**Kick-off memo: wheeled indoor inspection robot**

Operators of buried sewage works send people underground every day to read the plant, look for hot bearings and check the air. They want a wheeled indoor inspection robot that walks this round by itself and charges itself. We plan 60 a year.

**Route.** Doors are 0.7 m wide. It must turn round in a 1.2 m aisle and stay under 1.2 m high and 95 kg. Patrol speed is 1.5 m/s, with 10° ramps and 20 mm sills that may not lift a wheel. Floors are often wet. Protection is IP54. Explosive zones are off the route.

**Instruments.** It carries a zoom camera and a thermal imager, up to 0.5 kg each, with lenses at least 0.9 m up. They look all round without end, a full turn within 7 s, and from straight down to straight up. They hold their aim without power. It also measures CO, H2S, CH4 and O2.

**Energy.** The supply is 48 V, for 5 hours at a mean 180 W. One person must be able to change the battery while the robot stands on its wheels. The existing docks have two sprung contacts, 219 and 259 mm above the floor, standing 90 mm out and pushing with 40 N each at 10 A. The robot may arrive 60 mm off to either side. A flat robot must charge, and its contacts must be dead away from the dock.

**People.** It must stop short of anything 150 mm high and of open pits, and touch gently if it touches at all. No single fault may keep it driving. With a flat battery, one person must be able to push it away for 20 minutes.

**Knocks.** It must survive 250 N by hand at the top of the camera support, 750 N lengthwise on an end corner, and 50 N on an aerial's tip.

**Design reasoning**

**What the aisle and the sills decide**

The aisle rules out steered wheels. With a wheelbase of 476 mm and 35° of lock, the middle of the unsteered axle follows a radius of 476/tan 35° = 680 mm, far too wide. Two driven wheels with castors could spin on the spot, but a 100 mm castor needs 1.33 times its load as push to climb a 20 mm sill. A 330 mm tyre needs 0.54. So there are four driven 330 mm wheels, steered by skidding, on a track of 462 mm.

Bolted rigidly, one of the four would lift on a sill. A 20 mm rise under one tyre twists the four contact points by 5 mm each from a common plane. Each wheel therefore hangs on two equal 90 mm wishbones. They swing 4° down and 8° up, which gives 6.3 mm of droop and 12.5 mm of bump.

The spring has 4 mm wire, a mean diameter of 32 mm and seven coils, so about 11 N/mm. Fitted 12 mm short of its free length it pushes with 134 N, or 126 N upright. Four of them carry about 51 kg, the sprung part of an 80 kg robot.

**Torque for turning on the spot**

At the 95 kg limit a 10° ramp takes 162 N plus about 19 N of rolling drag, or 7.5 N m per wheel. Skidding asks for more. A tyre with 233 N on it slips at 0.8 × 233 × 0.165 = 31 N m, and the drive must reach that.

A 0.64 N m servo through a 30:1 planetary gearhead gives about 17 N m continuously and 35 N m at peak. At 3000 rpm the robot runs at 1.73 m/s. Turning is thus short-time duty.

The same skid puts 31 N m of bending on the wheel. On the gearhead's keyed 14 mm shaft that would be 114 MPa, reversing at every turn of the wheel. Instead, a flanged 42CrMo4 axle runs in two 6205 bearings in a milled aluminium upright, and the gearhead only twists it. The motor reaches into the chassis through a rubber gaiter and moves with the wheel.

**A narrow tub with a drawer through it**

The wishbones leave room for a tub 184 mm wide, laser-cut and bent from 2.5 mm S235 and welded. At 60 a year this needs no tooling. Electronics stand on a 4 mm aluminium deck above it.

A battery loaded from above would mean lifting off shell and mast. The 12 kg pack is a drawer across the tub instead, sliding on nylon strips into a floating plug. The tyres leave 476 − 330 = 146 mm between them and the hatch is 136 mm wide. Its lower edge is 89.5 mm above the floor, and about 77 mm at full bump.

**Energy and the dock**

The pack holds 48 × 25 = 1200 Wh. At 180 W and 80% use that is 5.3 hours.

Two nickel-plated copper strips, 176 by 22 mm, sit at the dock's heights, 66 mm behind the front of the bumper. Brass posts carry the current, so no contact pressure depends on plastic. The dock feeds the coil of the charge relay, so a flat robot still charges. Ideal diodes keep the strips dead from the battery.

**Stopping before touching**

A laser scanner under each end cover looks round just below 110 mm. Near obstacles the robot slows to 0.1 m/s. Above that speed, anything within 0.6 m trips the safety relay directly. With 100 ms of delay and 4.83 m/s² of braking, a stop from 1.73 m/s takes 173 + 310 = 483 mm.

At a creep the rubber safety edge takes over. It needs 5 mm to switch, 7 mm for delay and 1 mm to brake, out of at least 15 mm of give. The edge also wraps the bumper's ends, because these sweep the largest circle, about 540 mm in radius.

The relay opens two contactors in series, and spring-applied brakes close. A held button opens the brakes from a small buffer battery.

The bumper is a 20 by 25 by 2 mm S355 tube on two posts 100 mm apart. 750 N at the tip acts 188 mm outside a post. Across the pin's hole the section modulus is about 560 mm³, so the stress is 250 MPa against a yield of 355. The other post is pulled with 1,410 N, which a set screw in the pin's groove holds. The 8 mm beam behind them sees at most 54 N m on 267 mm³, or 203 MPa against 235.

**A head that turns without end**

Two pods on a common tilt shaft balance each other across the pan axis. A slip ring in the hollow spindle passes power and data. The camera leads lie on the tilt axis, so tilting only twists them.

Both axes use a small stepper and a 50:1 worm. A spur or belt drive would need a brake to hold its aim. This worm's 3.8° lead locks while friction stays above about 0.063. Two 0.5 kg instruments at 63 mm ask for 0.62 N m, against 2.5 N m rated.

A locked worm would break when somebody grabs a pod, so each wheel sits on a 20° cone under an 830 N disc spring. Cone and spring edge slip at 830 × (13.4/sin 20° + 9.2) mm × friction, which is 4 to 6 N m for 0.1 to 0.15. An encoder on the output keeps the position.

**Mast, air and skin**

The mast is welded from folded aluminium sheet and two 25 mm square tubes, which carry cables past the window at its foot. A pump there draws in air and blows it past four gas cells. The mast stands on a steel bridge over the deck, so the 3 mm shell carries none of it.

The shell is vacuum-formed ABS, which suits a part this large at 60 a year. The smaller covers are sintered PA12, with bosses and seats built in. Suspension parts and the head's frame are milled, and shafts turned. Bearings, gearmotors, dampers, battery, cameras and most electronics are bought.

**Cables, assembly and access**

Motor cables rise through deck grommets with a slack loop. Most of the harness lies in two slotted ducts, and head cables come down one of the mast's legs.

The tub is welded first. Then come end covers and bumpers, four bench-built drives, deck and electronics, shell, mast and head, with wheels and battery last. Two removable side inserts open the way to fuse, drives and computer. Plugged hand holes reach the motor plugs.

**Check against the brief**

Met by size: width 610 of 700 mm over the side inserts; a turning circle of about 1.08 of 1.2 m; height 1.04 m, or about 1.07 m with the pods tilted, of 1.2 m; lenses at 0.99 m when level and 0.92 m when looking down, for 0.9 m; pan without end, a turn in 6 of 7 s; tilt 90° both ways. Also met: speed on level floor (1.5 m/s), ramp torque (7.5 of 17 N m), battery change, and the dock's heights, side offset (88 mm of strip for 60) and reach (90 − 66 = 24 mm over). Its 80 N stays below 0.3 × 785 = 235 N of wet grip; heating at 10 A is to be tested. A new pack meets the running time, 5.3 hours for 5, but 6% of ageing uses that up, so its size is to be worked out. The sill takes 5 of 6.3 mm of droop, and a corner that carries 13 N too little uses up the rest, so this is to be tested with the springs set. The gas module covers all four gases. Mass is estimated at 80 kg and must be weighed.

Stopping is met on level floor only. Down a ramp it is to be tested, and the foot of a 10° ramp shows in the scanner's field, so the robot creeps onto it. At a friction of 0.3 the stop from 1.73 m/s grows to 682 mm, beyond the scanner's 0.6 m field. The drives are therefore limited to 1.5 m/s, from which a wet stop takes 150 + 382 = 532 mm. The drop sensors look forward at 57° from the vertical, 615 mm ahead of the axle, which leaves 83 mm. At 50° they would look only 497 mm ahead, 35 mm too short. A 10° descent at that friction leaves 1.2 m/s² of braking, so it must be taken at 0.8 m/s, a limit not yet in the model, stopping in 80 + 267 = 347 mm, or in 434 mm if the friction is a tenth lower. Both the creep and the descent miss the patrol speed. Things lower than about 110 mm are not seen, nor are pits beside the robot while it turns on the spot, so there the need is missed. Each corner needs a drop sensor looking out past the tyre; its place and aim are to be worked out. Gentle touch isn't shown: the safety edge starts at 148.5 mm, so a 150 mm thing meets only its lowest 1.5 mm. The bumper must come lower, clear of the scanner's view, and the force be measured.

Single faults: buttons and edges act through a two-channel relay, but the scanners only test themselves and are not certified, and the drop sensors reach only the controller board, so this need is missed. Safety-rated scanners, which need more room, must go in, and the drop sensors must be doubled and trip the relay through two channels. That room and the relay's further inputs are to be worked out.

Knocks: the bumper is met by calculation. At 250 N the mast's legs see 250 × 332/(2 × 1230) = 34 MPa, against about 60 beside a weld; foot and bridge are to be proof-loaded. The standing robot tips earlier, sideways at 785 × 0.231/0.884 = 205 N and lengthwise at 211 N, so this target is missed. Ballast to 90 kg and a track and wheelbase above 2 × 250 × 0.884/883 = 0.501 m must cure this; the springs' lean adds more, to be worked out, and width and turning circle must then be checked again. The aerial's seat is estimated at 22 MPa in the skin and is to be tested.

To be tested: IP54, the drop sensors' slanting beams on wet floor, charging from flat, dead strips away from the dock, the worms' hold under vibration, and pushing for 20 minutes, for which the 0.6 Ah buffer allows about 10 W per brake. The button held meanwhile is only 280 mm above the floor and must move within a standing person's reach. The pods pass the head's base and the mast's screws by only about 1 mm.

**Tipping and pits still unsolved**

The model that follows lacks the safety-rated scanners, the doubled drop sensors, those at the corners, the ramp speed limit, the lower bumper, the higher release button and the cure for tipping, and each holds up its release. The buyer must say whether ramps may be that slow.

design.py (build123d, millimetres) builds the pieces and their assembly, and ends with product, the parts list, where each made piece names the folder of its shop programs. Its other words: bodies: what moves as one, the first standing still; joins: how the copies of a body hold; joints: a tree, each at 0 in the pose drawn; stops: copies that meet at the end of a range; loops: pins that close a linkage; couples: gears, screws, belts and cables; rolls: how it runs on the floor; springs: their two ends; cables: drawn only; order: each copy with the way it comes from, and how far; show: about six seconds of the product at work; along: threaded on before the wire is fixed; bends: pressed aside as the other moves; yearly: how many are made in a year; spec: the ratings, loads, sizes and flows of such a product; drives: what moves each axis; tools: tool points with their payload. Part 1 of 5:

FILE: design.py
"""Wheeled indoor inspection robot: four sprung, driven wheels with skid steering, a mast and a twin-pod pan-tilt head."""

import functools
import math

from build123d import *


UP = (Align.CENTER, Align.CENTER, Align.MIN)
DOWN = (Align.CENTER, Align.CENTER, Align.MAX)
CUT = Mode.SUBTRACT
SIDES = (1, -1)

# ---------------------------------------------------------------- sizes

# Metric coarse threads
PITCH = {3: 0.5, 4: 0.7, 5: 0.8, 6: 1, 8: 1.25}
CLEAR = {3: 3.4, 4: 4.5, 5: 5.5, 6: 6.6, 8: 9}
CLINCH = {3: (4.2, 6.3, 1.5), 4: (5.4, 7.9, 2), 5: (6.4, 8.7, 2), 6: (8.7, 11, 4)}  # self-clinching nuts: hole, body, height
SINK = 2.24  # ISO 10642 head, in diameters
LEAD_IN, SLIP, TIGHT = 0.5, 0.03, 0.01  # chamfer on seats; a slip fit comes off the shaft, a bearing is tight on its shaft (k5), a small one also in its seat (K7)
FOAM, SQUEEZED, LIMITER = 3, 2, (5.3, 10)  # foam gaskets, free and fitted; the spacers in them that take the screws' force
TAPE, TAPE_FITTED, TAPE_W = 2, 1.2, 3  # foam tape in the covers' seams: free, fitted, and the width of the narrow one
TAPE_SQUEEZE = TAPE - TAPE_FITTED

# Wheels: tyres 90/70-8
TYRE_D, TYRE_W, BEAD_D = 330, 90, 203
AXLE_Z = TYRE_D / 2
WHEEL_X, WHEEL_Y = 231, 238
TREAD_DEPTH, TREAD_GROOVE, TREAD_PAIRS, CROWN_GROOVE = 3, 4, 14, 3
RIM_HALF, RIM_FLANGE_D, RIM_DISC = 37, 214, 5
WHEEL_PCD, WHEEL_PILOT, WHEEL_SCREWS = 80, 50, 6  # six M8 on 80, pilot 50
CAP_D, CAP_T, CAP_X, CAP_PCD, CAP_SCREWS = 190, 2, 270, 164, 8

# Chassis tub and deck
SHEET = 2.5
TUB_X, TUB_Y, TUB_Z, TUB_TOP, TUB_FLANGE = 92, 400, 105, 364, 22
TUB_RISE_Y, TUB_RISE = 305, 20  # the floor's ends rise at this angle
TUB_IN = TUB_X - SHEET
DECK_Z, DECK_T = TUB_TOP + SQUEEZED, 4
DECK_TOP = DECK_Z + DECK_T
DECK_SCREW_X, DECK_SCREW_Y = 104.5, (65, 200, 340)
HAND_HOLE, HAND_HOLE_AT, DRAIN_D = 100, (150, 290), 8  # a hand reaches each motor's plugs through the tub's side
BULKHEAD_Y = TUB_Y + SHEET

# Battery: a drawer across the tub, which comes out on the left between the tyres
BATTERY, BATTERY_SCREW, BATTERY_ROOM = (310, 116, 200), (42, 75), 0.5
GLIDE, GLIDE_Y, GLIDE_Z = (320, 16, 2), 40, 140
BAY_X, BAY_Z, BAY_TOP, BAY_FRAME_T = 170, TUB_Z + SHEET, 327, 4
BAY_HALF = BATTERY[1] / 2 + BATTERY_ROOM + GLIDE[2]
BAY_WINDOW, BAY_WINDOW_Z, ROOF_WINDOW = (140, 140), 235, (150, 90)
BATTERY_Z = BAY_Z + GLIDE[2] + BATTERY[2] / 2
HATCH, HATCH_SCREW, HATCH_X = (136, 240, 6), (52, 111), BAY_X + BAY_FRAME_T + SQUEEZED
HANDLE, HANDLE_FOOT = (132, 20, 42), (166, 6)  # the bow's length, width and height
DRAWER_PLUG, DRAWER_NOSE, DRAWER_PLUG_Y, DRAWER_SCREW = (70, 30, 34), (50, 18, 14), 40, 27

# Suspension
PIVOT_X, ARM_L, PIVOT_Z = 104, 90, (-36, 42)
LINK_HALF, PIVOT_L, PIVOT_THREAD = 42, 12, 11  # ISO 7379 shoulder screws 8 x 12, M6
ARM_IN, ARM_OUT, ARM_R, ARM_WEB, ARM_WEB_T = 43.1, 53.6, 10, (21, 55), 6
BUSH_D, BUSH_L = 10, 10
FRAME_T, FRAME_Z, FRAME_SCREWS = 24, (-56, 62), [(y, z) for y in (-32, 32) for z in (-48, 54)]
WINDOW_R, WINDOW_Z = 33, (-7, 13)
SWING = (-4, 8)  # the wishbones' angles at full droop and full bump
BOOT, BOOT_FLANGE, BOOT_WALL, BOOT_NECK = [(94, 0), (94, 8), (79, 12), (87, 17), (69, 21), (75, 25), (59, 28), (59, 36)], (104, 2), 2, 4  # inside diameter and depth of its folds; the neck, 57 when free, is drawn stretched
UPRIGHT_X, UPRIGHT_L, UPRIGHT_BLOCK, UPRIGHT_Z, UPRIGHT_NOSE = 168, 73, 40, (-47, 53), 66
DAMPER_FOOT, DAMPER_L, DAMPER_LEAN, EYE_R, EYE_W = (176, 66), 130, 20, 10, 11.6
DAMPER_HEAD = (DAMPER_FOOT[0] - DAMPER_L * math.sin(math.radians(DAMPER_LEAN)), DAMPER_FOOT[1] + DAMPER_L * math.cos(math.radians(DAMPER_LEAN)))
LUG_Y, LUG_T, MOUNT_W, MOUNT_SCREW = PIVOT_L / 2, 20, 33, 10.5
MOUNT_H = round(DECK_Z - AXLE_Z - DAMPER_HEAD[1] + EYE_R)
SPRING_SEAT, SPRING_OD, SPRING_WIRE, SPRING_COILS, SPRING_FREE = 24, 36, 4, 7, 94
SPRING_L = DAMPER_L - 2 * SPRING_SEAT

# Wheel drive; lengths from the gearhead's face
GEAR_D, GEAR_L, GEAR_FLANGE, GEAR_FLANGE_T, GEAR_PCD, GEAR_SPIGOT = 60, 62, 70, 8, 75, 3  # 60 mm planetary gearhead, four M5 on 75
MOTOR_L, BRAKE_L, ENCODER_L, GEAR_RATIO, PLUG_SEAT, PLUG_L = 54, 26, 16, 30, 25, 36
PLUG_D = (16, 12)  # threads of the power and the encoder plug
BRAKE_AT = -GEAR_L - MOTOR_L
PLUG_AT = (BRAKE_AT - BRAKE_L / 2 + 2, BRAKE_AT - BRAKE_L - ENCODER_L / 2)
DRIVE_SHAFT_D, DRIVE_SHAFT_L, KEY_W, KEY_L, KEY_AT, KEY_SEAT, KEYWAY = 14, 28, 5, 20, 16, 4, 9.3  # key DIN 6885 A 5 x 5
WHEEL_BEARING, BEARING_AT = (25, 52, 15), (13, 48)  # 6205
WHEEL_SEAL, WHEEL_CLIP = (35, 47, 7), (55, 2, 2.15)  # DIN 472: groove, ring, slot
AXLE_START, AXLE_FLANGE_AT, AXLE_FLANGE_D, AXLE_FLANGE_T = 4, 75, 98, 10
AXLE_SHOULDER, AXLE_HOLLOW = 32, 19.5  # a 6205 asks for a shoulder of 30.6 or more; the hollow clears the broach
AXLE_NUT, SPACER_BORE, SPACER_D, KEYWAY_L = (25, 38, 7), 25.2, 32, 25  # KM5, M25 x 1.5
HUB_X = UPRIGHT_X + AXLE_FLANGE_AT + AXLE_FLANGE_T

# Top shell
SHELL_WALL = 3
NOSE_X, NOSE_Y, NOSE_R = 123, 441, 170
CORNER_X, CORNER_Y, CORNER_R = 288, 313, 12
FLANK_X, FLANK_Y, FLANK_R = 302, 110, 600
PLAN_Z, SHELL_DRAFT = 470, 3  # the skirt leans out down to its hem
CROWN_Z, CROWN_ACROSS, CROWN_ALONG = 540, 950, 2000
BEVEL_X, BEVEL_ANGLE, BEVEL_R, EDGE_R = 281, 55, 20, 7
PLATFORM_Z, PLATFORM_X, PLATFORM_Y, RAMP, RAMP_END, SPINE_ANGLE = 546, 118, 185, 12, 384, 30
HEM = [(450, 476), (330, 447), (297, 376), (283, 371), (180, 358), (150, 400), (132, 447)]  # y, z from the nose to the side opening
HEM_Z = min(z for y, z in HEM)
ANTENNA, STOP, SEAT_R, PANEL_HOLE = (195, -213), (195, -291), 18, 16.25
ANTENNA_D, ANTENNA_L = 20, 205
ANTENNA_STUD, ANTENNA_PAD, ANTENNA_WASHER = 20, (90, 8), (17, 30, 3)  # the pad's diameter and thickness
WING_ANGLE = math.degrees(math.atan2(NOSE_Y - CORNER_Y, CORNER_X - NOSE_X))
FLANK_ANGLE = math.degrees(math.atan2(FLANK_X - CORNER_X, CORNER_Y - FLANK_Y))
BLOCK_Y, BLOCK, BLOCK_SCREW = 210, (17, 74, 24), (10, 22)

# Light bands, side inserts and end covers
COVER_WALL, COVER_GAP = 3, 1
BROW_INSET, BROW_Z, BROW_R, VALANCE_INSET, FOOT_W = 5, 436, 2000, (12, 30), 19
SENSOR_FACE, SENSOR_HALF, SENSOR_Z = 407, 100, (375, 424)
SONAR, STATUS_Z, SONAR_D, STATUS_D = (80, 391), 398, 18, 22
LAMPS = [[(41, 464), (77, 459), (83, 441), (47, 445)], [(86, 458), (125, 453), (131, 437), (92, 441)], [(134, 451), (177, 445), (177, 438), (140, 437)]]  # along the wing, z
LENS_BACK, LENS_T = [(36, 467), (181, 448), (181, 434), (134, 433), (43, 441)], 2
LAMP_AT, LAMP_BOARD, LAMP_SCREW, LAMP_DEPTH, BOARD_T, BOARD_R = (108, 438), (130, 34), (40, -11), 21, 1.6, 2
BAND_SCREW_X, BAND_SCREW_WING, BAND_SCREW_INSET, BAND_SEAM = 45, (45, 135), 42, 0.4
INSERT_FACE = [(302, 446), (305, 400), (288, 336)]  # x, z
INSERT_BACK, INSERT_FOOT, INSERT_TOE, INSERT_RECESS = 282, 262, 164, (210, 28, 5, 423)
INSERT_SCREW, INSERT_BOSS, INSERT_FOOT_L, INSERT_NOTCH = (270, 60), (13, 14), 335, 348
BAND_SEAL = [(450, 482), (330, 459), (300, 454.5), (300, 422), (288, 422), (273, 376), (247, 376), (247, DECK_TOP), (280, DECK_TOP), (295, 413), (312, 413), (312, 451), (330, 454), (450, 477)]  # y, z
BAND_SEAL_LEAN = 3.3  # it is squeezed further where it is thicker, toward the deck
COVER_RINGS = [(140, 104, 424), (146, 112, 432), (160, 117, 437), (300, 127, 437), (DECK_Z - 0.5, 131, 421)]  # z, half width, y
COVER_R, COVER_SCREWS = 16, [(116, 338), (106, 190)]
COVER_LEAN = math.degrees(math.atan2(COVER_RINGS[3][2] - COVER_RINGS[4][2], COVER_RINGS[4][0] - COVER_RINGS[3][0]))
STRIP, STRIP_PITCH, STRIP_SCREW_X, STRIP_Z, STRIP_FACE = (176, 22, 4), 40, 78, 239, 443
ELECTRODE, ELECTRODE_SLOT, ELECTRODE_POCKET, ELECTRODE_SCREW_X = (190, 72), (180, 18, 24), 56, 60
ELECTRODE_BASE, FACE_SCREW = (208, 76), (100, 32)  # four screws beside the strips hold the cover's face on the block
CONTACT_D, CONTACT_HEAD, CONTACT_TIGHT, CONTACT_PROUD = 10, (17, 8), 0.08, 0.2  # the posts behind the strips
LUG, SPRING_WASHER = (10, 1, 5.5, 19), (5.1, 9.2, 1.2)  # the ring terminal's eye, thickness, barrel and reach
CONTACT_L = STRIP_FACE - STRIP[2] - BULKHEAD_Y - ELECTRODE_SLOT[2]
ELECTRODE_T = ELECTRODE_SLOT[2] + CONTACT_L - CONTACT_PROUD
ELECTRODE_STEP = COVER_RINGS[3][2] - COVER_WALL - BULKHEAD_Y
SOCKET_Z, SOCKET_D, SOCKET_BOSS, SOCKET_LEAD_Z, SWITCH_D = 340, 20, 5, 334, 22
CHARGE_BARREL, PROBE_BARREL = (28, 20), (22, 18)  # the sockets' coupling thread and mouth
BUTTON, BUTTON_D, BUTTON_L = (45, 280), 16, 16  # reset and brake release on the rear cover

DROP_AT, DROP_TURN, DROP_TILT = (160, -325), 12, 57  # it looks outward, and forward from the vertical: 615 ahead of the axle, in the tyre's track
DROP, DROP_FLANGE, DROP_LENS, DROP_SCREW_X, DROP_SOCKET = (20, 26, 28), (44, 3), (-6, -19), 16, (12, 12)

# Bumpers
BUMPER_Z, BUMPER_Y, BUMPER_BAR, BUMPER_FLAT, BUMPER_R, BUMPER_ANGLE, BUMPER_TIP = 162, 469, (20, 25), 110, 245, 22, 40
BUMPER_WALL, BUMPER_CORNER, BUMPER_CAP = 2, 3, (2, 12)
POST_X, POST_D, POST_THREAD = 50, 24, 17
EDGE, EDGE_NOSE, EDGE_SEAM = (30, 27), 11, (1, 0.5)  # the edge is as deep round the bar's ends as before it, and gives 15 or more
EDGE_HOLE, EDGE_LEAD_Z = 11, 202  # the way for the edge's M8 plug, which is 9.5 across
EDGE_LINER = (EDGE_HOLE, 4.5, 15)  # slit, so that it goes round the lead; hole, bore and flange
PIN, PIN_GROOVE, PIN_PLAY, PIN_BEAD, BEAM = (12, 28), (8, 17, 23), 0.3, 5, (34, 8)  # the groove's diameter and ends, from the bar
POST_L, POST_BORE_L, PIN_SET = BUMPER_Y - BUMPER_BAR[0] / 2 - BULKHEAD_Y - PIN_BEAD, PIN[1] - PIN_BEAD, PIN_GROOVE[2] - 2.5
PIN_FOOT, PIN_HOLE = BUMPER_WALL - BUMPER_BAR[0], PIN[0] + 0.2

# Obstacle scanners: one under each end cover, behind the bumper. It looks 180 degrees round, 108 above the floor
SCANNER, SCANNER_DRUM, SCANNER_FLANGE, SCANNER_SCREW_X = (50, 44, 18), (40, 22), (74, 3), 31  # width, depth, height of the case; the drum hangs under it
SCANNER_Z, SCANNER_TAB, SCANNER_LEAD = 129, (80, 11), (16, 9)  # the case's middle; the bulkhead's tab, and its reach below that; the lead, from the middle and from the tab

# Lidar and the plate before it
LIDAR_Y, LIDAR_SEAT, LIDAR_NECK, LIDAR_FLANGE, LIDAR_FLANGE_Z, LIDAR_PCD = -297, 500, 78, (88, 4), 536, 70
LIDAR, LIDAR_SCREW_X, LIDAR_HOLE, LIDAR_COUNTERBORE = (62, 18), 20, 82, (6, 10)
LIDAR_BRACKET_W, LIDAR_LEG_Y, LIDAR_FOOT_SCREW = 90, -248, (30, -232)
PLATE_T, PLATE_SCREWS, PLATE_EDGE = 1.5, [(42, -24), (28, -72)], 7  # along the ramp from the lidar
COLLAR = (75, 116, 4)  # bore, outside, thickness

# Mast
MAST_Y, MAST_W, MAST_D, MAST_T, MAST_TOP = -4, 122, 96, 3, 904
FOOT_Z, FOOT_T, STEP_Z, WINDOW_W, LEG, LEG_WALL, LEG_TOP = PLATFORM_Z + SQUEEZED, 4, 686, 66, 25, 2, 700
MAST_BASE = FOOT_Z + FOOT_T
LEG_AT = (MAST_W / 2 - MAST_T - LEG / 2, -MAST_D / 2 + MAST_T + LEG / 2)
FOOT, FOOT_BOSS, FOOT_ROOM = (128, 102, 6), (114, 88, 5), 1  # width, depth, corner; the boss goes through the shell
FOOT_SCREWS, LEG_HOLE = [(s * x, y) for s in SIDES for x, y in ((25, -38), (49, -4), (49, 35))], 18
BACK_T, BACK_SCREW_X, BACK_SCREW_Z, BACK_TAB, LEG_PILOT = 2, 45, (672, 887), 24, 2.8
CAP_SCREW, LEDGE = (50, 32), (16, 79)  # the cap's four screws
MAST_FLOOR_D, LEG_SEAL, LEG_SEAL_RIB, LEG_LEAD_X = 35, (21, 19), (0.8, 2, 5), 5.5  # the seal in a leg's top; its ribs' free height, width and pitch; its two bores from the middle
BRIDGE_W, BRIDGE_T, BRIDGE_HALF, BRIDGE_FOOT, BRIDGE_SCREW = 140, 4, (75, 102), 28, (55, 119)
BRIDGE_Z = PLATFORM_Z - SHELL_WALL
GAS_Z, GAS_BOX, GAS_LID_T, GAS_R, GAS_WALL, GAS_FLOOR, GAS_NOTCH = 837, (128, 90, 24), 2, 8, 4, 4, 8
GAS_PORTS, GAS_PORT_PITCH, GAS_PORT_D = (-19, -1), 25, 14
GAS_LID_SCREW, GAS_SCREW, GAS_MODULE_SCREW, AIR_PROBE_X, GAS_GLAND_X, GAS_SIDE_Z = (57, 38), (42, 33), 28, -23, 40, 14
PROBE_Z, GAS_ENTRY_Z = 730, 742
PUMP, PUMP_Y, PUMP_SCREW_X, MIC, MIC_ENTRY = (56, 44, 56), -8, 18, (-36, -100), (6, -37)
LEAD_SEAL = (10, 13, 2)  # its hole and flange, and its two bores from the middle
PUMP_OUTLET, HOSE_D, FITTING_HOLE, FITTING_L = (22, -16, 6), 4, 14, 16.7  # the hose runs inside the mast to the back of the gas box

# Head, from the point where its axes cross; it looks toward -x
TILT_Z, TILT = 988, 12
BASE_Z, BASE_SQUARE, BASE_DRAFT, BASE_R, BASE_PCD, BASE_SCALLOP = (MAST_TOP - TILT_Z, -54), 88, 8, 22, 90, (14, 12)  # four M6 on 90
HOOD_RINGS = [(-53, -64, 54, 53), (-32, -64, 70, 53), (38, -64, 72, 53), (51, -63, 62, 50)]  # z, front, rear, half width
HOOD_WALL, HOOD_R, HOOD_SCREW_Y = 2.5, (6, 19), 45.5
POD_X, POD_SEAM, POD_Y, POD_HALF, POD_CHAMFER, POD_BLEND, POD_WALL = (-63, 72), -38, (54, 107), 40, 11, 14, 2.5
TONGUE, SLIT = [(8, -13), (19, 2), (19, 6)], (64, 3, 2)  # the bezel's tongue; the slit's end, height and width
WINDOW_D, WINDOW_T = 36, 2
POD_SEAL_SQUEEZE, POD_SEAL_HOLE = 0.8, 36
# Inside the head
PAN_BEARING, PAN_BEARING_Z, PAN_SEAL, PAN_CLIP = (35, 47, 7), (-71, -57), (55, 63, 5), (49.5, 1.75, 1.85)  # 6807
SPINDLE_FLANGE, SPINDLE_PCD, SPINDLE_TOP, SPINDLE_BORE, SPINDLE_SHOULDER, SPINDLE_NUT = (76, 5), 66, -15.5, 10, 38, (15, 25, 5)  # KM2, M15 x 1
SLIP_RING, SLIP_FLANGE, SLIP_PCD, SPINDLE_STEP = (22, 26), (44.5, 2.4), 35, (43, -74)
SLIP_STUB, SLIP_LUG = (7, 8), 2.7
DRIVER_SLEEVE, DRIVER_SLOT, DRIVER_ARM, DRIVER_LEG, DRIVER_SCREW_X = (7.3, 9.4), 3, (12, 1.5), (24, 28), 34
LEAD_CLIP, CAMERA_LEAD, CAMERA_LEAD_Y = (11, 16, 1.5), 2.5, (15.5, 12.5)  # the driver's clip: its two faces and its wall; where the right and the left camera's lead leave the tilt shaft
FLOOR_Z, NECK_Z, FLOOR_INSET = (-53, -47), -77, HOOD_WALL + TAPE_FITTED
FLOOR_REAR = HOOD_RINGS[0][2] - FLOOR_INSET
SHAFT_D, SHAFT_FLAT, SHAFT_BORE, SHAFT_END, SHAFT_FLATS, SHAFT_TIP, FLAT_W = 18, 8.5, 8, 12, 12.4, 63, 6
SHAFT_WINDOW, SHAFT_WINDOW_FLOOR, SHAFT_WINDOW_R = (4, 24), -2.5, 1  # its two ends; its floor lies beyond the axis, so that it turns half round without touching the leads
TILT_BEARING, TILT_SEAL = (15, 28, 7), (18, 24, 3)  # 6902
CHEEK_Y, CHEEK_W, CHEEK_TOP, CHEEK_SCREW_X, DRIVE_SCREW = (42, 53), 38, 44, 11, (8, 37)
DOWEL, DOWEL_X, DOWEL_DEPTH, DOWEL_SLOT = (3, 8), 13, 5.5, 4  # two dowels beside each worm bracket's screws set the mesh, the one at the motor in a slot
TILT_RANGE, STOP_PIN, STOP_PIN_DEPTH, STOP_R, STOP_SLOT = 90, (5, 10), 7, 26, (6, 93)  # a pin in each cheek runs in a slot of the pod's bracket: its width and half its angle
SLEEVE_L, FLATS_AT = POD_Y[0] - CHEEK_Y[0] - TILT_BEARING[2], POD_Y[0] - 0.5
MODULE, TEETH, WORM_D, BACKLASH, WHEEL_FACE, WHEEL_HUB, PRESSURE = 0.8, 50, 12, 0.04, 8, (30, 9), 20
WHEEL_SET = (WHEEL_FACE + WHEEL_HUB[1]) / 2  # the set screw, below the middle of the teeth
# Slip clutches, with heights from the middle of the teeth: a disc spring presses each wheel onto its hub's cone with 830 N. Greased, they slip at 4 to 6 N m
CONE_ANGLE, CONE_Z, DISC, DISC_FITTED, DISC_SEAT = 20, (-5.4, 2), (18.3, 35.5, 0.9), 1.2, 36  # DIN 2093 C 35.5, which is 2.05 high when free
HUB_Z, DISC_Z, SHAFT_CLIP = -WHEEL_FACE / 2 - WHEEL_HUB[1], WHEEL_FACE / 2 - DISC_FITTED, (17, 1.2, 1.3)  # DIN 471: groove, ring, slot
HEAD_KEY, HEAD_KEY_AT, HEAD_KEY_SEAT, HEAD_KEYWAY = (4, 12), 5.5, 6.5, 10.8  # key DIN 6885 A 4 x 4, likewise; radii of seat and keyway
HELIX = math.degrees(math.asin(MODULE / WORM_D))
WHEEL_D = MODULE * TEETH / math.cos(math.radians(HELIX))
WORM_LEAD = math.pi * MODULE / math.cos(math.radians(HELIX))
CENTRES = (WHEEL_D + WORM_D) / 2
WORM_HUB, WORM_THREAD, WORM_JOURNAL, WORM_SET_AT, WORM_RELIEF_D, WORM_ROOT = (-20, -11), (-7, 7), (18, 23), -14, 9.6, 0.55
WORM_END, WORM_CLIP = (4, 29), (16.8, 1, 1.1)  # thread for the lock nut; DIN 472: groove, ring, slot
WORM_BEARING, WORM_HEIGHT, BRACKET_T, BRACKET_WALL, BRACKET_HALF, POST = (5, 16, 5), 21.5, 3, (4, 21), 15, (15, 25, 11)  # 625
STEPPER, STEPPER_FACE, STEPPER_PITCH, STEPPER_PILOT, STEPPER_SHAFT = (42.3, 34), -25, 31, 22, (5, 24, 15)  # NEMA 17
PAN_MESH_Z = FLOOR_Z[1] + WORM_HEIGHT
TILT_MESH_Y = -CHEEK_Y[0] + WORM_HEIGHT
BRACKET_HOLES = [(a * DRIVE_SCREW[0], b * (DRIVE_SCREW[1] - CENTRES)) for a in SIDES for b in SIDES]
BRACKET_DOWELS = [(DOWEL_X, s * (DRIVE_SCREW[1] - CENTRES)) for s in SIDES]
BRACKET_SLOTS = [(-x, y) for x, y in BRACKET_DOWELS]
DRIVE_DOWELS = [(s * DOWEL_X, DRIVE_SCREW[1]) for s in SIDES]
RING, RING_LIFT, READER = (30, 4), 4.5, (26, 25, 9)
POD_PLATE_T, POD_SHELF, POD_SCREW_X, CAMERA_SCREW_X, CAMERA_X = 2.5, (-53, 60, 90), (-5, 45), (-44, -22), (-59.5, -49, -14)
POD_AXIS_Y = (POD_Y[0] + POD_Y[1]) / 2 - 2
SHELF_Z = POD_WALL - POD_HALF
HEAD_BOARD, HEAD_BOARD_SCREW, HEAD_BOARD_PORT, STANDOFF = (99, 62), (HOOD_SCREW_Y, 24), 16, 15

# Units on the deck: length, width, height, places
EAR, EAR_T = 7, 2.5
UNITS = {
    "Servo drive": ((140, 96, 38), [(-202, -86, 90), (-202, 86, 90)]),
    "Computer": ((140, 100, 55), [(202, 94, 90)]),
    "Router": ((84, 56, 26), [(0, -168, 0)]),
    "Safety relay": ((72, 45, 62), [(205, 228, 90)]),
    "Inertial unit": ((40, 40, 20), [(28, 0, 0)]),
    "Fuse holder": ((44, 26, 30), [(222, -3, 0)]),  # just behind the left side insert
    "Precharge resistor": ((44, 26, 16), [(58, 165, 90)]),
    "Contactor": ((44, 44, 58), [(-58, 166, 90), (0, 166, 90)]),
    "Converter 24 V": ((70, 70, 32), [(-46, 290, 90)]),
    "Converter 12 V": ((70, 70, 32), [(46, 290, 90)]),
    "Terminal block": ((72, 36, 28), [(-205, 228, 90)]),
    "Charge relay": ((56, 44, 30), [(-200, -228, 90)]),
    "Charge diode": ((56, 36, 24), [(-66, -298, 90)]),
    "Buffer battery": ((72, 56, 44), [(215, -205, 90)]),
    "Loudspeaker": ((60, 60, 40), [(180, -283, 0)]),  # it faces down, through the grille
}
GRILLE, GRILLE_SLOT, GRILLE_PITCH, SPEAKER_GASKET = (20, 40, 44, 40, 20), 5, 9, (48, 57)  # the slots' lengths; the gasket's bore and outside
CONTROLLER, CONTROLLER_AT, CONTROLLER_SCREW = (100, 130), (202, -86), (45, 60)
END_SOCKETS = {"right lamp": -35, "right sonar": -24, "right drop": -12, "status lamp": 0, "left drop": 12, "left sonar": 24, "left lamp": 35}
CONTROLLER_SOCKETS = {
    **{f"{end} {name}": (x, y) for end, y in (("front", -57), ("rear", 57)) for name, x in END_SOCKETS.items()},
    **{name: (-42, y) for name, y in (("charge relay", -42), ("inertial unit", -24), ("pump", -8), ("head", 8), ("gas", 24), ("probe", 40))},
    **{name: (42, y) for name, y in (("CAN", -6), ("safety relay", 18), ("supply", 44))},
}
HEAD_SOCKETS = {
    **{name: (x, -21) for name, x in (("left video", -11.5), ("supply", -3), ("CAN", 4.5), ("right video", 11.5))},
    **{"left camera": (-17, 1), "right camera": (17, 1), "tilt motor": (7, 20), "pan motor": (21, 20), "tilt encoder": (35, 21), "pan encoder": (-22, -24)},
}
LAMP_SOCKET = (0, -8)
LINER, PORT_LINER, LEG_LINER = (9, 4, 12), (HEAD_BOARD_PORT, 13, 18.5), (19, 16.5, 22)  # rubber liners of cable holes: hole, bore, flange; the first seals on its lead
LINER_TIGHT = 0.9
DUCT, DUCT_X, DUCT_SCREW_Y, DUCT_PITCH, BEND = (40, 40, 380, 1.5), 131, 150, 7.2, 3.1  # width, height, length, wall
GROMMET_D, MOTOR_GROMMET, BATTERY_GROMMET, END_GROMMET, SCANNER_GROMMET_X = 25, (62, 222), (-40, 0), 358, 33
GROMMETS = [*[(s * MOTOR_GROMMET[0], e * MOTOR_GROMMET[1]) for s in SIDES for e in SIDES], BATTERY_GROMMET, *[(e * x, -e * END_GROMMET) for x in (0, SCANNER_GROMMET_X) for e in SIDES]]


# ---------------------------------------------------------------- helpers


def sin(angle):
    return math.sin(math.radians(angle))


def cos(angle):
    return math.cos(math.radians(angle))


def tan(angle):
    return math.tan(math.radians(angle))


X, Y, Z = Vector(1, 0, 0), Vector(0, 1, 0), Vector(0, 0, 1)


def facing(x, y, z, way):
    """A place whose z axis points that way, and whose x axis stays as near to X as it can."""
    way = Vector(way).normalized()
    across = Y if abs(way.X) > 0.9 else X
    return Plane((x, y, z), x_dir=across - way * across.dot(way), z_dir=way).location


def four(x, y):
    return [(a * x, b * y) for a in SIDES for b in SIDES]


def circle(pcd, count, start=0):
    return [(pcd / 2 * cos(start + k * 360 / count), pcd / 2 * sin(start + k * 360 / count)) for k in range(count)]


def drilled(d, depth):
    """A hole down from each current place."""
    Cylinder(d / 2, depth, align=DOWN, mode=CUT)


def tapped(d, depth):
    """A blind thread down from each current place, drilled four pitches deeper."""
    drilled(d, depth)
    drilled(d - PITCH[d], depth + 4 * PITCH[d])


def countersunk(d, depth):
    """A hole for an ISO 10642 screw."""
    drilled(CLEAR[d], depth)
    Cone(CLEAR[d] / 2, SINK * d / 2, (SINK * d - CLEAR[d]) / 2, align=DOWN, mode=CUT)


def bored(d, depth):
    """A seat with its lead-in."""
    drilled(d, depth)
    Cone(d / 2, d / 2 + LEAD_IN, LEAD_IN, align=DOWN, mode=CUT)


def outline(points, plane=Plane.XY, radius=0):
    with BuildSketch(plane) as sketch:
        turn = sum(a[0] * b[1] - a[1] * b[0] for a, b in zip(points, [*points[1:], points[0]]))
        Polygon(*(points if turn > 0 else points[::-1]), align=None)
        if radius:
            fillet(sketch.vertices(), radius)
    return sketch.sketch


def turned(points):
    """A body of revolution about Z through (diameter, z)."""
    revolve(outline([(d / 2, z) for d, z in points], Plane.XZ), Axis.Z)


def folded(middle, t, plane):
    """The section of a sheet t thick along its middle line, bent at a radius of one thickness."""
    with BuildSketch(plane) as sketch:
        with BuildLine():
            FilletPolyline(*middle, radius=1.5 * t)
            offset(amount=t / 2, kind=Kind.INTERSECTION, side=Side.BOTH)
        make_face()
        for end, inner in ((middle[0], middle[1]), (middle[-1], middle[-2])):  # square ends
            with Locations(Location((*end, 0), math.degrees(math.atan2(end[1] - inner[1], end[0] - inner[0])))):
                Rectangle(t, 2 * t, align=(Align.MIN, Align.CENTER), mode=CUT)
    return sketch.sketch


def ring(bore, outside, width):
    with BuildPart() as part:
        Cylinder(outside / 2, width, align=UP)
        Cylinder(bore / 2, width, align=UP, mode=CUT)
    return part.part


def other_hand(shape, plane):
    with BuildPart() as part:
        add(shape)
        mirror(about=plane, mode=Mode.REPLACE)
    return part.part


# ---------------------------------------------------------------- top shell and covers (in the robot's coordinates)


def plan(inset, z=0):
    """The shell seen from above."""
    quarter = [(NOSE_X, -NOSE_Y), (CORNER_X, -CORNER_Y), (FLANK_X, -FLANK_Y)]
    half = quarter + [(x, -y) for x, y in quarter[::-1]]
    with BuildSketch(Plane.XY.offset(z)) as sketch:
        Polygon(*half, *[(-x, y) for x, y in half[::-1]], align=None)
        for x, radius in ((NOSE_X, NOSE_R), (FLANK_X, FLANK_R), (CORNER_X, CORNER_R)):
            fillet(sketch.vertices().filter_by(lambda v: abs(abs(v.X) - x) < 0.001), radius)
        offset(amount=-inset)
    return sketch.sketch


def nose(inset, z):
    """The front of that outline, with its wings run on."""
    x, y, run = NOSE_X - inset * tan(WING_ANGLE / 2), inset - NOSE_Y, 200
    with BuildSketch(Plane.XY.offset(z)) as sketch:
        Polygon((-x, y), (x, y), (x + run, y + run * tan(WING_ANGLE)), (x + run, 0), (-x - run, 0), (-x - run, y + run * tan(WING_ANGLE)), align=None)
        fillet(sketch.vertices().group_by(Axis.Y)[0], NOSE_R - inset)
    return sketch.sketch


def crown(x, y=0):
    return CROWN_Z - CROWN_ALONG + math.sqrt((CROWN_ALONG - x**2 / (2 * CROWN_ACROSS)) ** 2 - y**2)


SEATS = [(s * x, y, round(crown(x, y))) for x, y in (ANTENNA, STOP) for s in SIDES]
RAMP_AT = Location((0, LIDAR_Y, PLATFORM_Z + (LIDAR_Y + PLATFORM_Y) * tan(RAMP)), (RAMP, 0, 0))
PLATE_HOLES = [(s * x, y) for x, y in PLATE_SCREWS for s in SIDES]
WING = Plane((NOSE_X - BROW_INSET * sin(WING_ANGLE), BROW_INSET * cos(WING_ANGLE) - NOSE_Y, 0), x_dir=(cos(WING_ANGLE), sin(WING_ANGLE), 0), z_dir=(sin(WING_ANGLE), -cos(WING_ANGLE), 0))
WING_SCREWS = [WING.from_local_coords((run, 0, BROW_INSET - BAND_SCREW_INSET)) for run in BAND_SCREW_WING]
BAND_SCREWS = [(s * x, y) for x, y in ((BAND_SCREW_X, BAND_SCREW_INSET + 3 - NOSE_Y), *[(at.X, at.Y) for at in WING_SCREWS]) for s in SIDES]
SEAM = Plane((NOSE_X, -NOSE_Y, 0), z_dir=(cos(WING_ANGLE / 2), sin(WING_ANGLE / 2), 0))
LAMP_PLACES = {side: Plane((s * WING.origin.X, WING.origin.Y, 0), x_dir=(cos(WING_ANGLE), s * sin(WING_ANGLE), 0), z_dir=(s * sin(WING_ANGLE), -cos(WING_ANGLE), 0)).location * Pos(s * LAMP_AT[0], LAMP_AT[1]) for side, s in (("Left", 1), ("Right", -1))}


def spine(wall):
    """The raised middle: a level platform with a ramp to each end."""
    top, x, drop = PLATFORM_Z - wall, PLATFORM_X - wall * tan(SPINE_ANGLE / 2), 40
    foot, knee = x + drop / tan(SPINE_ANGLE), PLATFORM_Y - wall * tan(RAMP / 2)
    toe = RAMP_END - wall * tan(1.5 * RAMP)
    section = outline([(-foot, top - 5 * drop), (foot, top - 5 * drop), (foot, top - drop), (x, top), (-x, top), (-foot, top - drop)], Plane.XZ)
    falls = [(knee, 0), (toe, (toe - knee) * tan(RAMP)), (toe + drop, (toe - knee) * tan(RAMP) + drop * tan(2 * RAMP))]
    with BuildPart() as part:
        loft([Pos(0, s * y, -fall) * section for s in SIDES for y, fall in falls[::-s]], ruled=True)
        extrude(plan(2 * EDGE_R, PLAN_Z), 100, mode=Mode.INTERSECT)
    return part.part


@functools.cache
def shell_body(wall, foot):
    """The shell as a solid that stands at z = foot, smaller all round by wall."""
    x = BEVEL_X - wall * 0.6
    top, edge, reach = CROWN_Z - wall, crown(x) - wall * math.hypot(1, x / CROWN_ACROSS), x + 40
    with BuildSketch(Plane.XZ) as section:
        with BuildLine():
            Bezier((-x, edge), (0, 2 * top - edge), (x, edge))
            low = edge - (reach - x) * tan(BEVEL_ANGLE)
            Polyline((x, edge), (reach, low), (reach, 200), (-reach, 200), (-reach, low), (-x, edge))
        make_face()
        fillet(section.vertices().group_by(Axis.Y)[-1], BEVEL_R - wall)
    axis = Axis((0, 0, CROWN_Z - CROWN_ALONG), X)
    with BuildPart() as body:
        revolve(section.sketch.rotate(axis, -18), axis, 36)
        extrude(plan(wall - (PLAN_Z - foot) * tan(SHELL_DRAFT), foot), PLATFORM_Z - foot, taper=SHELL_DRAFT, mode=Mode.INTERSECT)
        skirt = [face for face in body.faces() if abs(face.normal_at().Z) < 0.1]
        fillet([e for face in skirt for e in face.edges() if e.bounding_box().min.Z > foot + 1], EDGE_R - wall)
        add(spine(wall))
        with Locations(*[(x, y, z - wall) for x, y, z in SEATS]):  # level seats for antennas and stop buttons
            Cone(SEAT_R + wall / 3, SEAT_R + wall / 3 + 14, 10, align=UP, mode=CUT)
            Cone(SEAT_R - wall / 3 + 14, SEAT_R - wall / 3, 10, align=DOWN)
    return body.part


def hem_line():
    """The shell's lower edge seen from the side, from end to end."""
    return [(-y, z) for y, z in HEM] + HEM[::-1]


def shell_holes():
    """x, y and diameter of the upright holes."""
    return [*[(x, y, PANEL_HOLE) for x, y, z in SEATS], (0, LIDAR_Y, LIDAR_HOLE), (*MIC, CLEAR[8])]


MAST_OPENING = (FOOT_BOSS[0] + 2 * FOOT_ROOM, FOOT_BOSS[1] + 2 * FOOT_ROOM, FOOT_BOSS[2] + FOOT_ROOM)


def make_top_shell():
    with BuildPart() as shell:
        add(shell_body(0, HEM_Z - 5))
        add(shell_body(SHELL_WALL, HEM_Z - 25), mode=CUT)
        extrude(outline([(-HEM[0][0], 0), *hem_line(), (HEM[0][0], 0)], Plane.YZ), 2 * FLANK_X, both=True, mode=CUT)
        for x, y, d in shell_holes():
            with Locations((x, y, PLATFORM_Z)):
                drilled(d, PLATFORM_Z - PLAN_Z)
        with Locations(RAMP_AT):
            with Locations(*PLATE_HOLES):
                drilled(CLEAR[3], 2 * SHELL_WALL)
        with BuildSketch(Plane((0, MAST_Y, PLATFORM_Z))):  # under the mast's foot
            RectangleRounded(*MAST_OPENING)
        extrude(amount=-2 * SHELL_WALL, mode=CUT)
    return shell.part


def make_shell_block():
    """Bonded inside the skirt, it closes the gap to the deck's edge; its face at x = 0 leans as the skirt does."""
    w, length, h = BLOCK
    with BuildPart() as block:
        extrude(outline([(-w, 0), (0, 0), (-h * tan(SHELL_DRAFT), h), (-w + 4, h), (-w, h - 8)], Plane.XZ), length / 2, both=True)
        with Locations(*[facing(-BLOCK_SCREW[0], s * BLOCK_SCREW[1], 0, -Z) for s in SIDES]):
            drilled(6, 11)  # for M5 heat-set inserts
    return block.part


def make_left_antenna_pad():
    """Bonded under the shell, about the antenna's seat: it spreads a knock on the rod over the skin"""
    (d, t), (x, y, z) = ANTENNA_PAD, SEATS[0]
    with BuildPart() as pad:
        with Locations((-x, -y, -z)):
            add(shell_body(SHELL_WALL, HEM_Z - 25))
        Cylinder(d / 2, d, mode=Mode.INTERSECT)
        with Locations((-x, -y, -z - t)):
            add(shell_body(SHELL_WALL, HEM_Z), mode=CUT)
        drilled(PANEL_HOLE, d)
    return pad.part


def make_right_antenna_pad():
    return other_hand(make_left_antenna_pad(), Plane.YZ)


def under(z, radius):
    """All that lies below an arc across the robot, whose top is at z."""
    with BuildPart() as part:
        with Locations(facing(0, 0, z - radius, Y)):
            Cylinder(radius, 1000)
    return part.part


def band_body(wall):
    """The brow behind the shell's lip, over a valance that leans in to the deck."""
    with BuildPart() as body:
        extrude(nose(BROW_INSET + wall, DECK_TOP), PLATFORM_Z - DECK_TOP)
        add(under(BROW_Z + wall, BROW_R), mode=CUT)
        loft([nose(VALANCE_INSET[1] + wall, DECK_TOP), nose(VALANCE_INSET[0] + wall, BROW_Z + 4)], ruled=True)
    return body.part


@functools.cache
def light_band():
    """The left half of the black band under the shell's nose."""
    (y0, z0), (y1, z1) = HEM[:2]
    low, high = SENSOR_Z
    with BuildPart() as band:
        add(band_body(0))
        add(band_body(COVER_WALL), mode=CUT)
        extrude(nose(VALANCE_INSET[1] + 1, DECK_TOP), COVER_WALL)  # the foot
        extrude(nose(VALANCE_INSET[1] + FOOT_W + 3, DECK_TOP), COVER_WALL, mode=CUT)
        with Locations((0, COVER_WALL - SENSOR_FACE, DECK_TOP)):  # the sensors' recess
            room = Box(2 * (SENSOR_HALF + COVER_WALL), 40, high + COVER_WALL - DECK_TOP, align=(Align.CENTER, Align.MAX, Align.MIN), mode=Mode.PRIVATE)
        add(room & band_body(1))
        with BuildSketch(Plane.XZ.offset(SENSOR_FACE)):
            with Locations((0, (low + high) / 2)):
                RectangleRounded(2 * SENSOR_HALF, high - low, 8)
        extrude(amount=40, mode=CUT)
        with Locations(*[facing(s * SONAR[0], -SENSOR_FACE, SONAR[1], -Y) for s in SIDES]):
            drilled(SONAR_D + 0.4, COVER_WALL)
        with Locations(facing(0, -SENSOR_FACE, STATUS_Z, -Y)):
            drilled(STATUS_D + 0.4, COVER_WALL)
        extrude(outline([(-y0, DECK_Z), (-y0, z0 + 6), (-y1, z1 + 12), (-250, z1), (-250, DECK_Z)], Plane.YZ), FLANK_X, both=True, mode=Mode.INTERSECT)
        extrude(plan(BROW_INSET - 0.5, DECK_Z), PLATFORM_Z - DECK_Z, mode=Mode.INTERSECT)
        for lamp in LAMPS:
            extrude(outline(lamp, WING, 2), COVER_WALL + 2, both=True, mode=CUT)
        with BuildSketch(WING.offset(-COVER_WALL)):  # a flat seat for the lens
            Polygon(*LENS_BACK[::-1], align=None)
            offset(amount=0.5)
        extrude(amount=-LENS_T - 1, mode=CUT)
        with Locations(*[WING.location * Pos(LAMP_AT[0] + s * LAMP_SCREW[0], LAMP_AT[1] + LAMP_SCREW[1], -LAMP_DEPTH) for s in SIDES]):
            Cylinder(3.5, 9.5, align=UP)
            Cylinder(1.15, 8.8, align=UP, mode=CUT)
        with Locations(*[(x, y, DECK_TOP + COVER_WALL) for x, y in BAND_SCREWS]):
            drilled(CLEAR[4], COVER_WALL)
        split(bisect_by=Plane.YZ)
    return band.part


def make_sensor_panel():
    with BuildPart() as middle:
        add(light_band())
        split(bisect_by=SEAM, keep=Keep.BOTTOM)
        mirror(about=Plane.YZ)
    return middle.part


def make_left_lamp_housing():
    """A wing of the band, about the middle of its lamp; the band is in three parts"""
    with BuildPart() as housing:
        with Locations(LAMP_PLACES["Left"].inverse()):
            add(split(light_band(), SEAM.offset(BAND_SEAM), mode=Mode.PRIVATE))
    return housing.part


def make_right_lamp_housing():
    return other_hand(make_left_lamp_housing(), Plane.YZ)


def make_left_lens():
    """Three raised segments on a flange that is bonded behind the band."""
    with BuildPart() as lens:
        extrude(outline([(s - LAMP_AT[0], z - LAMP_AT[1]) for s, z in LENS_BACK], radius=3), -LENS_T)
        for lamp in LAMPS:
            with BuildSketch():
                add(outline([(s - LAMP_AT[0], z - LAMP_AT[1]) for s, z in lamp], radius=2))
                offset(amount=-0.3)
            extrude(amount=COVER_WALL + 0.5)
    return lens.part


def make_right_lens():
    return other_hand(make_left_lens(), Plane.YZ)


def insert_outline():
    """The side insert seen from the side."""
    edge = [(y - TAPE_FITTED, z) for y, z in HEM[:3:-1]]
    edge = [(edge[0][0], INSERT_FACE[0][1]), *edge[1:], (INSERT_TOE, INSERT_FACE[2][1])]
    return outline(edge + [(-y, z) for y, z in edge[::-1]], radius=5)


def insert_body(wall):
    (x0, z0), (x1, z1), (x2, z2) = INSERT_FACE
    with BuildPart() as body:
        with BuildSketch(Plane.YZ.offset(INSERT_BACK - wall)):
            add(insert_outline())
            offset(amount=-wall)
        extrude(amount=40)
        extrude(outline([(x0 - wall, z0), (x1 - wall, z1), (x2 - wall, z2), (INSERT_FOOT, z2), (INSERT_FOOT, z0)], Plane.XZ), 200, both=True, mode=Mode.INTERSECT)
    return body.part


def make_side_insert():
    """Screwed from below, so that it comes out sideways: the way to drives, computer, fuse and controller board."""
    length, height, depth, z = INSERT_RECESS
    floor = INSERT_FACE[0][0] - depth
    with BuildPart() as insert:
        add(insert_body(0))
        add(insert_body(COVER_WALL), mode=CUT)
        with BuildSketch(Plane.YZ.offset(floor - COVER_WALL)):
            with Locations((0, z)):
                RectangleRounded(length + 2 * COVER_WALL, height + 2 * COVER_WALL, 7)
        extrude(amount=depth + 2.5)
        with BuildSketch(Plane.YZ.offset(floor)):
            with Locations((0, z)):
                RectangleRounded(length, height, 4)
        extrude(amount=20, mode=CUT)
        with Locations((INSERT_FOOT, 0, DECK_TOP)):  # the foot closes the deck's notch from end to end
            Box(INSERT_BACK + 14 - INSERT_FOOT, INSERT_FOOT_L, COVER_WALL, align=(Align.MIN, Align.CENTER, Align.MIN))
        with Locations(*[facing(INSERT_SCREW[0], s * INSERT_SCREW[1], DECK_TOP, -Z) for s in SIDES]):
            Cylinder(INSERT_BOSS[0] / 2, INSERT_BOSS[1], align=DOWN)
            drilled(6, 11)  # for M5 heat-set inserts
    return insert.part


def make_insert_seal():
    """Foam tape round the insert's edge, against the shell's opening and the deck's notch"""
    edge = HEM[:3:-1]
    with BuildPart() as seal:
        with BuildSketch(Plane.YZ.offset(INSERT_BACK - COVER_GAP)):
            add(outline(edge + [(-y, z) for y, z in edge[::-1]]))
            offset(amount=TAPE_SQUEEZE, kind=Kind.INTERSECTION)
            add(insert_outline(), mode=CUT)
            with Locations((0, DECK_Z)):
                Rectangle(2 * INSERT_NOTCH, DECK_Z, align=(Align.CENTER, Align.MAX), mode=CUT)
        extrude(amount=FLANK_X - INSERT_BACK + TAPE_SQUEEZE)
    return seal.part


def make_band_seal():
    """Foam tape between light band and skirt: along the band's top, down its ends and over the deck to the shell's blocks. At its free thickness"""
    height = PLATFORM_Z - DECK_Z
    with BuildPart() as band:
        extrude(nose(BROW_INSET, DECK_Z), height)
        extrude(plan(BROW_INSET - 0.5, DECK_Z), height, mode=Mode.INTERSECT)
    with BuildPart() as seal:
        extrude(plan(SHELL_WALL - TAPE_SQUEEZE - (PLAN_Z - DECK_Z) * tan(BAND_SEAL_LEAN), DECK_Z), height, taper=BAND_SEAL_LEAN)
        extrude(outline([(-y, z) for y, z in BAND_SEAL], Plane.YZ), 2 * FLANK_X, both=True, mode=Mode.INTERSECT)
        add(band.part, mode=CUT)
    return seal.part


def cover_body(wall):
    rings = []
    for k, (z, half, y) in enumerate(COVER_RINGS):
        lift = (wall, 0.6 * wall, 0.2 * wall, 0, -wall)[k]
        with BuildSketch(Plane.XY.offset(z + lift)) as section:
            with Locations((0, wall - BULKHEAD_Y)):
                Rectangle(2 * (half - wall), y - BULKHEAD_Y, align=(Align.CENTER, Align.MAX))
            fillet(section.vertices().group_by(Axis.Y)[0], COVER_R - wall)
        rings.append(section.sketch)
    with BuildPart() as body:
        loft(rings, ruled=True)
    return body.part


SOCKET_AT = facing(0, (SOCKET_Z - COVER_RINGS[3][0]) * tan(COVER_LEAN) - COVER_RINGS[3][2], SOCKET_Z, (0, -cos(COVER_LEAN), sin(COVER_LEAN)))
SWITCH_AT = facing(0, -COVER_RINGS[3][2], STRIP_Z, -Y)
FACE_SCREWS = [SWITCH_AT * Pos(x, y) for x, y in four(*FACE_SCREW)]
BUTTONS = {name: facing(s * BUTTON[0], -COVER_RINGS[3][2], BUTTON[1], -Y) for name, s in (("Reset button", 1), ("Release button", -1))}
DROPS = [Location((s * DROP_AT[0], DROP_AT[1], DECK_Z), s * DROP_TURN) for s in SIDES]

@functools.cache
def end_cover():
    with BuildPart() as cover:
        add(cover_body(0))
        add(cover_body(COVER_WALL), mode=CUT)
        screws = [facing(s * x, -BULKHEAD_Y, z, Y) for x, z in COVER_SCREWS for s in SIDES]
        with Locations(*screws):
            bosses = Cylinder(5.5, 40, align=DOWN, mode=Mode.PRIVATE)
        add(bosses & cover_body(1))
        with Locations(*screws):
            drilled(3.3, 13)
        with Locations(*[facing(s * POST_X, -BULKHEAD_Y, BUMPER_Z, Y) for s in SIDES]):
            drilled(POST_D + 2, 50)
        with Locations(SOCKET_AT * Pos(0, 0, -SOCKET_BOSS)):
            Cylinder(15, SOCKET_BOSS - 1, align=UP)
        with Locations(SOCKET_AT):
            drilled(SOCKET_D + 0.4, SOCKET_BOSS)
        with Locations((0, -BULKHEAD_Y - DRAIN_D, COVER_RINGS[1][0])):
            drilled(DRAIN_D, 10)  # a drain
        with Locations(facing(0, -BULKHEAD_Y - 50, BUMPER_Z, -Y)):
            drilled(EDGE_HOLE, 25)  # for the safety edge's lead
        with Locations((SCANNER_LEAD[0], -BULKHEAD_Y - SCANNER_LEAD[1], COVER_RINGS[1][0])):
            drilled(EDGE_HOLE, 10)  # for the scanner's lead
    return cover.part


def make_front_cover():
    with BuildPart() as cover:
        add(end_cover())
        with BuildSketch(Plane.XZ.offset(STRIP_FACE)):
            with Locations((0, STRIP_Z)):
                RectangleRounded(ELECTRODE[0] + COVER_GAP, ELECTRODE[1] + COVER_GAP, 6.5)
        extrude(amount=-15, mode=CUT)
        with Locations(*FACE_SCREWS):
            drilled(CLEAR[4], 2 * COVER_WALL)
    return cover.part


def make_rear_cover():
    """As the front cover, with main switch, reset and brake release in place of the strips"""
    with BuildPart() as cover:
        add(end_cover())
        with Locations(SWITCH_AT):
            drilled(SWITCH_D + 0.4, 2 * COVER_WALL)
        with Locations(*BUTTONS.values()):
            drilled(BUTTON_D + 0.4, 2 * COVER_WALL)
    return cover.part


def make_electrode_block():
    """Stands on the front bulkhead, so that the dock pushes on the chassis; two slots behind hold the posts' heads against turning, and take the leads."""
    with BuildPart() as block:
        with BuildSketch():
            RectangleRounded(*ELECTRODE, 6)
        extrude(amount=ELECTRODE_T)
        with BuildSketch():
            RectangleRounded(*ELECTRODE_BASE, 3)
        extrude(amount=ELECTRODE_STEP)
        with Locations(*[(x, y, ELECTRODE_STEP) for x, y in four(*FACE_SCREW)]):
            tapped(4, 10)
        with BuildSketch():
            with GridLocations(0, STRIP_PITCH, 1, 2):
                SlotOverall(*ELECTRODE_SLOT[:2])
            with Locations((0, STRIP_PITCH / 2)):  # open below, where it drains and clears the safety edge's lead
                Rectangle(ELECTRODE_POCKET, ELECTRODE_BASE[1], align=(Align.CENTER, Align.MAX))
        extrude(amount=ELECTRODE_SLOT[2], mode=CUT)
        with Locations(*[(x, y, ELECTRODE_T) for x, y in four(STRIP_SCREW_X, STRIP_PITCH / 2)]):
            drilled(CONTACT_D, ELECTRODE_T)
        with Locations(*[facing(s * ELECTRODE_SCREW_X, 0, 0, -Z) for s in SIDES]):
            tapped(5, 16)
    return block.part


def contact_profile():
    d = CONTACT_D + CONTACT_TIGHT
    return [(d - 2 * LEAD_IN, CONTACT_L), (d, CONTACT_L - LEAD_IN), (d, 0)]


def make_contact_post():
    """Stands proud of the block: the strip is screwed to one end and the lead to the other, metal on metal"""
    across, height = CONTACT_HEAD
    with BuildPart() as post:
        hexagon(across, -height, height)
        turned([(0, CONTACT_L), *contact_profile(), (0, 0)])
        with Locations((0, 0, CONTACT_L)):
            drilled(5, CONTACT_L + height)
    return post.part


def make_ring_terminal():
    eye, t, d, reach = LUG
    with BuildPart() as terminal:
        with BuildSketch():
            Circle(eye / 2)
            Rectangle(eye, d / 2, align=(Align.MIN, Align.CENTER))
            Circle(5.3 / 2, mode=CUT)
        extrude(amount=t)
        with Locations(facing(reach, 0, d / 2 + 0.2, X)):
            Cylinder(d / 2, reach - 0.7 * eye, align=DOWN)
    return terminal.part


def make_charging_strip():
    with BuildPart() as strip:
        with BuildSketch():
            RectangleRounded(*STRIP[:2], 3)
        extrude(amount=STRIP[2])
        with Locations(*[(s * STRIP_SCREW_X, 0, STRIP[2]) for s in SIDES]):
            countersunk(5, STRIP[2])
    return strip.part


def bumper_path():
    """The bar's middle line: straight across, then swept back at both ends."""
    knee = (BUMPER_FLAT + BUMPER_R * sin(BUMPER_ANGLE), BUMPER_R * (1 - cos(BUMPER_ANGLE)))
    tip = (knee[0] + BUMPER_TIP * cos(BUMPER_ANGLE), knee[1] + BUMPER_TIP * sin(BUMPER_ANGLE))
    with BuildLine() as path:
        Line((-BUMPER_FLAT, 0), (BUMPER_FLAT, 0))
        for s in SIDES:
            TangentArc((s * BUMPER_FLAT, 0), (s * knee[0], knee[1]), tangent=(s, 0))
            Line((s * knee[0], knee[1]), (s * tip[0], tip[1]))
    return path.wire(), Plane((*tip, 0), x_dir=(sin(BUMPER_ANGLE), -cos(BUMPER_ANGLE), 0), z_dir=(-cos(BUMPER_ANGLE), -sin(BUMPER_ANGLE), 0))


BUMPER_ENDS = [Rot(0, turn, 0) * bumper_path()[1].location for turn in (0, 180)]


def make_bumper_bar():
    (path, end), (depth, height) = bumper_path(), BUMPER_BAR
    with BuildPart() as bar:
        with BuildSketch(end):
            RectangleRounded(depth, height, BUMPER_CORNER)
            RectangleRounded(depth - 2 * BUMPER_WALL, height - 2 * BUMPER_WALL, BUMPER_CORNER - BUMPER_WALL, mode=CUT)
        sweep(path=path)
        with Locations(facing(0, depth / 2, 0, Y)):
            drilled(EDGE_HOLE, depth)  # for the safety edge's lead
        with Locations(*[facing(s * POST_X, depth / 2, 0, Y) for s in SIDES]):
            drilled(PIN_HOLE, BUMPER_WALL)
    return bar.part


def make_bumper_cap():
    """Closes the tube's end and backs the safety edge there; its spigot is bonded in the tube."""
    (depth, height), (t, spigot), room = BUMPER_BAR, BUMPER_CAP, 2 * BUMPER_WALL + 0.4
    with BuildPart() as cap:
        with BuildSketch():
            RectangleRounded(depth, height, BUMPER_CORNER)
        extrude(amount=-t)
        with BuildSketch():
            RectangleRounded(depth - room, height - room, BUMPER_WALL)
        extrude(amount=spigot)
        chamfer(cap.edges().group_by(Axis.Z)[-1], 2 * LEAD_IN)
    return cap.part


def make_bumper_post():
    """Screwed to the tub at z = 0; the bar's pin stands on the floor of its bore."""
    with BuildPart() as post:
        turned([(0, 0), (POST_D, 0), (POST_D, POST_L - 0.5), (POST_D - 1, POST_L), (0, POST_L)])
        with Locations(facing(0, 0, 0, -Z)):
            tapped(8, POST_THREAD)
        with Locations((0, 0, POST_L)):
            bored(PIN[0] + PIN_PLAY, POST_BORE_L)
        with Locations(facing(0, -POST_D / 2, POST_L + PIN_BEAD - PIN_SET, -Y)):
            drilled(5, POST_D / 2)
    return post.part


def pin_profile():
    (d, length), (groove, start, end) = PIN, PIN_GROOVE
    return [(d, PIN_FOOT), (d, start), (groove, start), (groove, end), (d, end), (d, length - 1), (d - 2, length)]


def make_bumper_pin():
    """Welded into the bar, against its front wall; a set screw in its groove holds the bumper on"""
    with BuildPart() as pin:
        turned([(0, PIN_FOOT), *pin_profile(), (0, PIN[1])])
    return pin.part


def edge_end():
    """The moulded end of the safety edge, which switches too; it goes round the bar's cap."""
    (depth, height), (seam, groove), bar, cap = EDGE, EDGE_SEAM, BUMPER_BAR[0], BUMPER_CAP[0]
    with BuildPart() as end:
        with Locations((-bar / 2, 0)):
            Box(bar + depth, height, cap + depth, align=(Align.MIN, Align.CENTER, Align.MAX))
        fillet([edge for edge in end.edges() if edge.center().X > -bar / 2 + 1 and edge.center().Z < -1], EDGE_NOSE)
        with BuildSketch(Plane.XY.offset(EDGE_NOSE - cap - depth)):
            with Locations((depth / 2, 0)):
                Rectangle(bar + depth + 2, height + 2)
                RectangleRounded(bar + depth - 2 * groove, height - 2 * groove, EDGE_NOSE - groove, mode=CUT)
                Rectangle((bar + depth) / 2, height - 2 * groove, align=(Align.MAX, Align.CENTER), mode=CUT)
        extrude(amount=seam, mode=CUT)
        Box(bar, height, cap, align=DOWN, mode=CUT)
    return end.part


def make_safety_edge():
    path, end = bumper_path()
    depth, height = EDGE
    with BuildPart() as edge:
        with BuildSketch(end) as section:
            with Locations((BUMPER_BAR[0] / 2, 0)):
                Rectangle(depth, height, align=(Align.MIN, Align.CENTER))
            fillet(section.vertices().group_by(Axis.X)[-1], EDGE_NOSE)
            with GridLocations(1, height, 1, 2):
                with Locations((BUMPER_BAR[0] / 2 + 8, 0)):
                    Circle(1.5, mode=CUT)
        sweep(path=path)
        with Locations(*BUMPER_ENDS):
            add(edge_end())
    return edge.part


def make_obstacle_scanner():
    """Its flange lies on z = 0, and y points up."""
    (width, depth, height), (drum, drop), (flange, t) = SCANNER, SCANNER_DRUM, SCANNER_FLANGE
    with BuildPart() as scanner:
        Box(width, height, depth, align=UP)
        fillet(scanner.edges().filter_by(Axis.Y).group_by(Axis.Z)[-1], 8)
        with BuildSketch():
            RectangleRounded(flange, height, 3)
            with GridLocations(2 * SCANNER_SCREW_X, 0, 2, 1):
                Circle(CLEAR[4] / 2, mode=CUT)
        extrude(amount=t)
        with Locations(facing(0, -height / 2, depth / 2, -Y)):
            Cylinder(drum / 2, drop, align=UP)
        chamfer(scanner.edges().group_by(Axis.Y)[0], 2)
    return scanner.part


def make_lidar_flange():
    h, (d, t) = LIDAR_FLANGE_Z - LIDAR_SEAT, LIDAR_FLANGE
    with BuildPart() as flange:
        turned(lidar_flange_profile())
        with Locations(*[(x, y, h) for x, y in circle(LIDAR_PCD, 3, 90)]):
            drilled(CLEAR[3], h)
            drilled(*LIDAR_COUNTERBORE)
        with Locations(*[(s * LIDAR_SCREW_X, 0, h) for s in SIDES]):
            drilled(CLEAR[3], h)
    return flange.part


def lidar_flange_profile():
    h, (d, t) = LIDAR_FLANGE_Z - LIDAR_SEAT, LIDAR_FLANGE
    return [(56, 0), (LIDAR_NECK, 0), (LIDAR_NECK, h - t), (d, h - t), (d, h - 2), (d - 4, h), (20, h), (20, h - t), (56, h - t)]
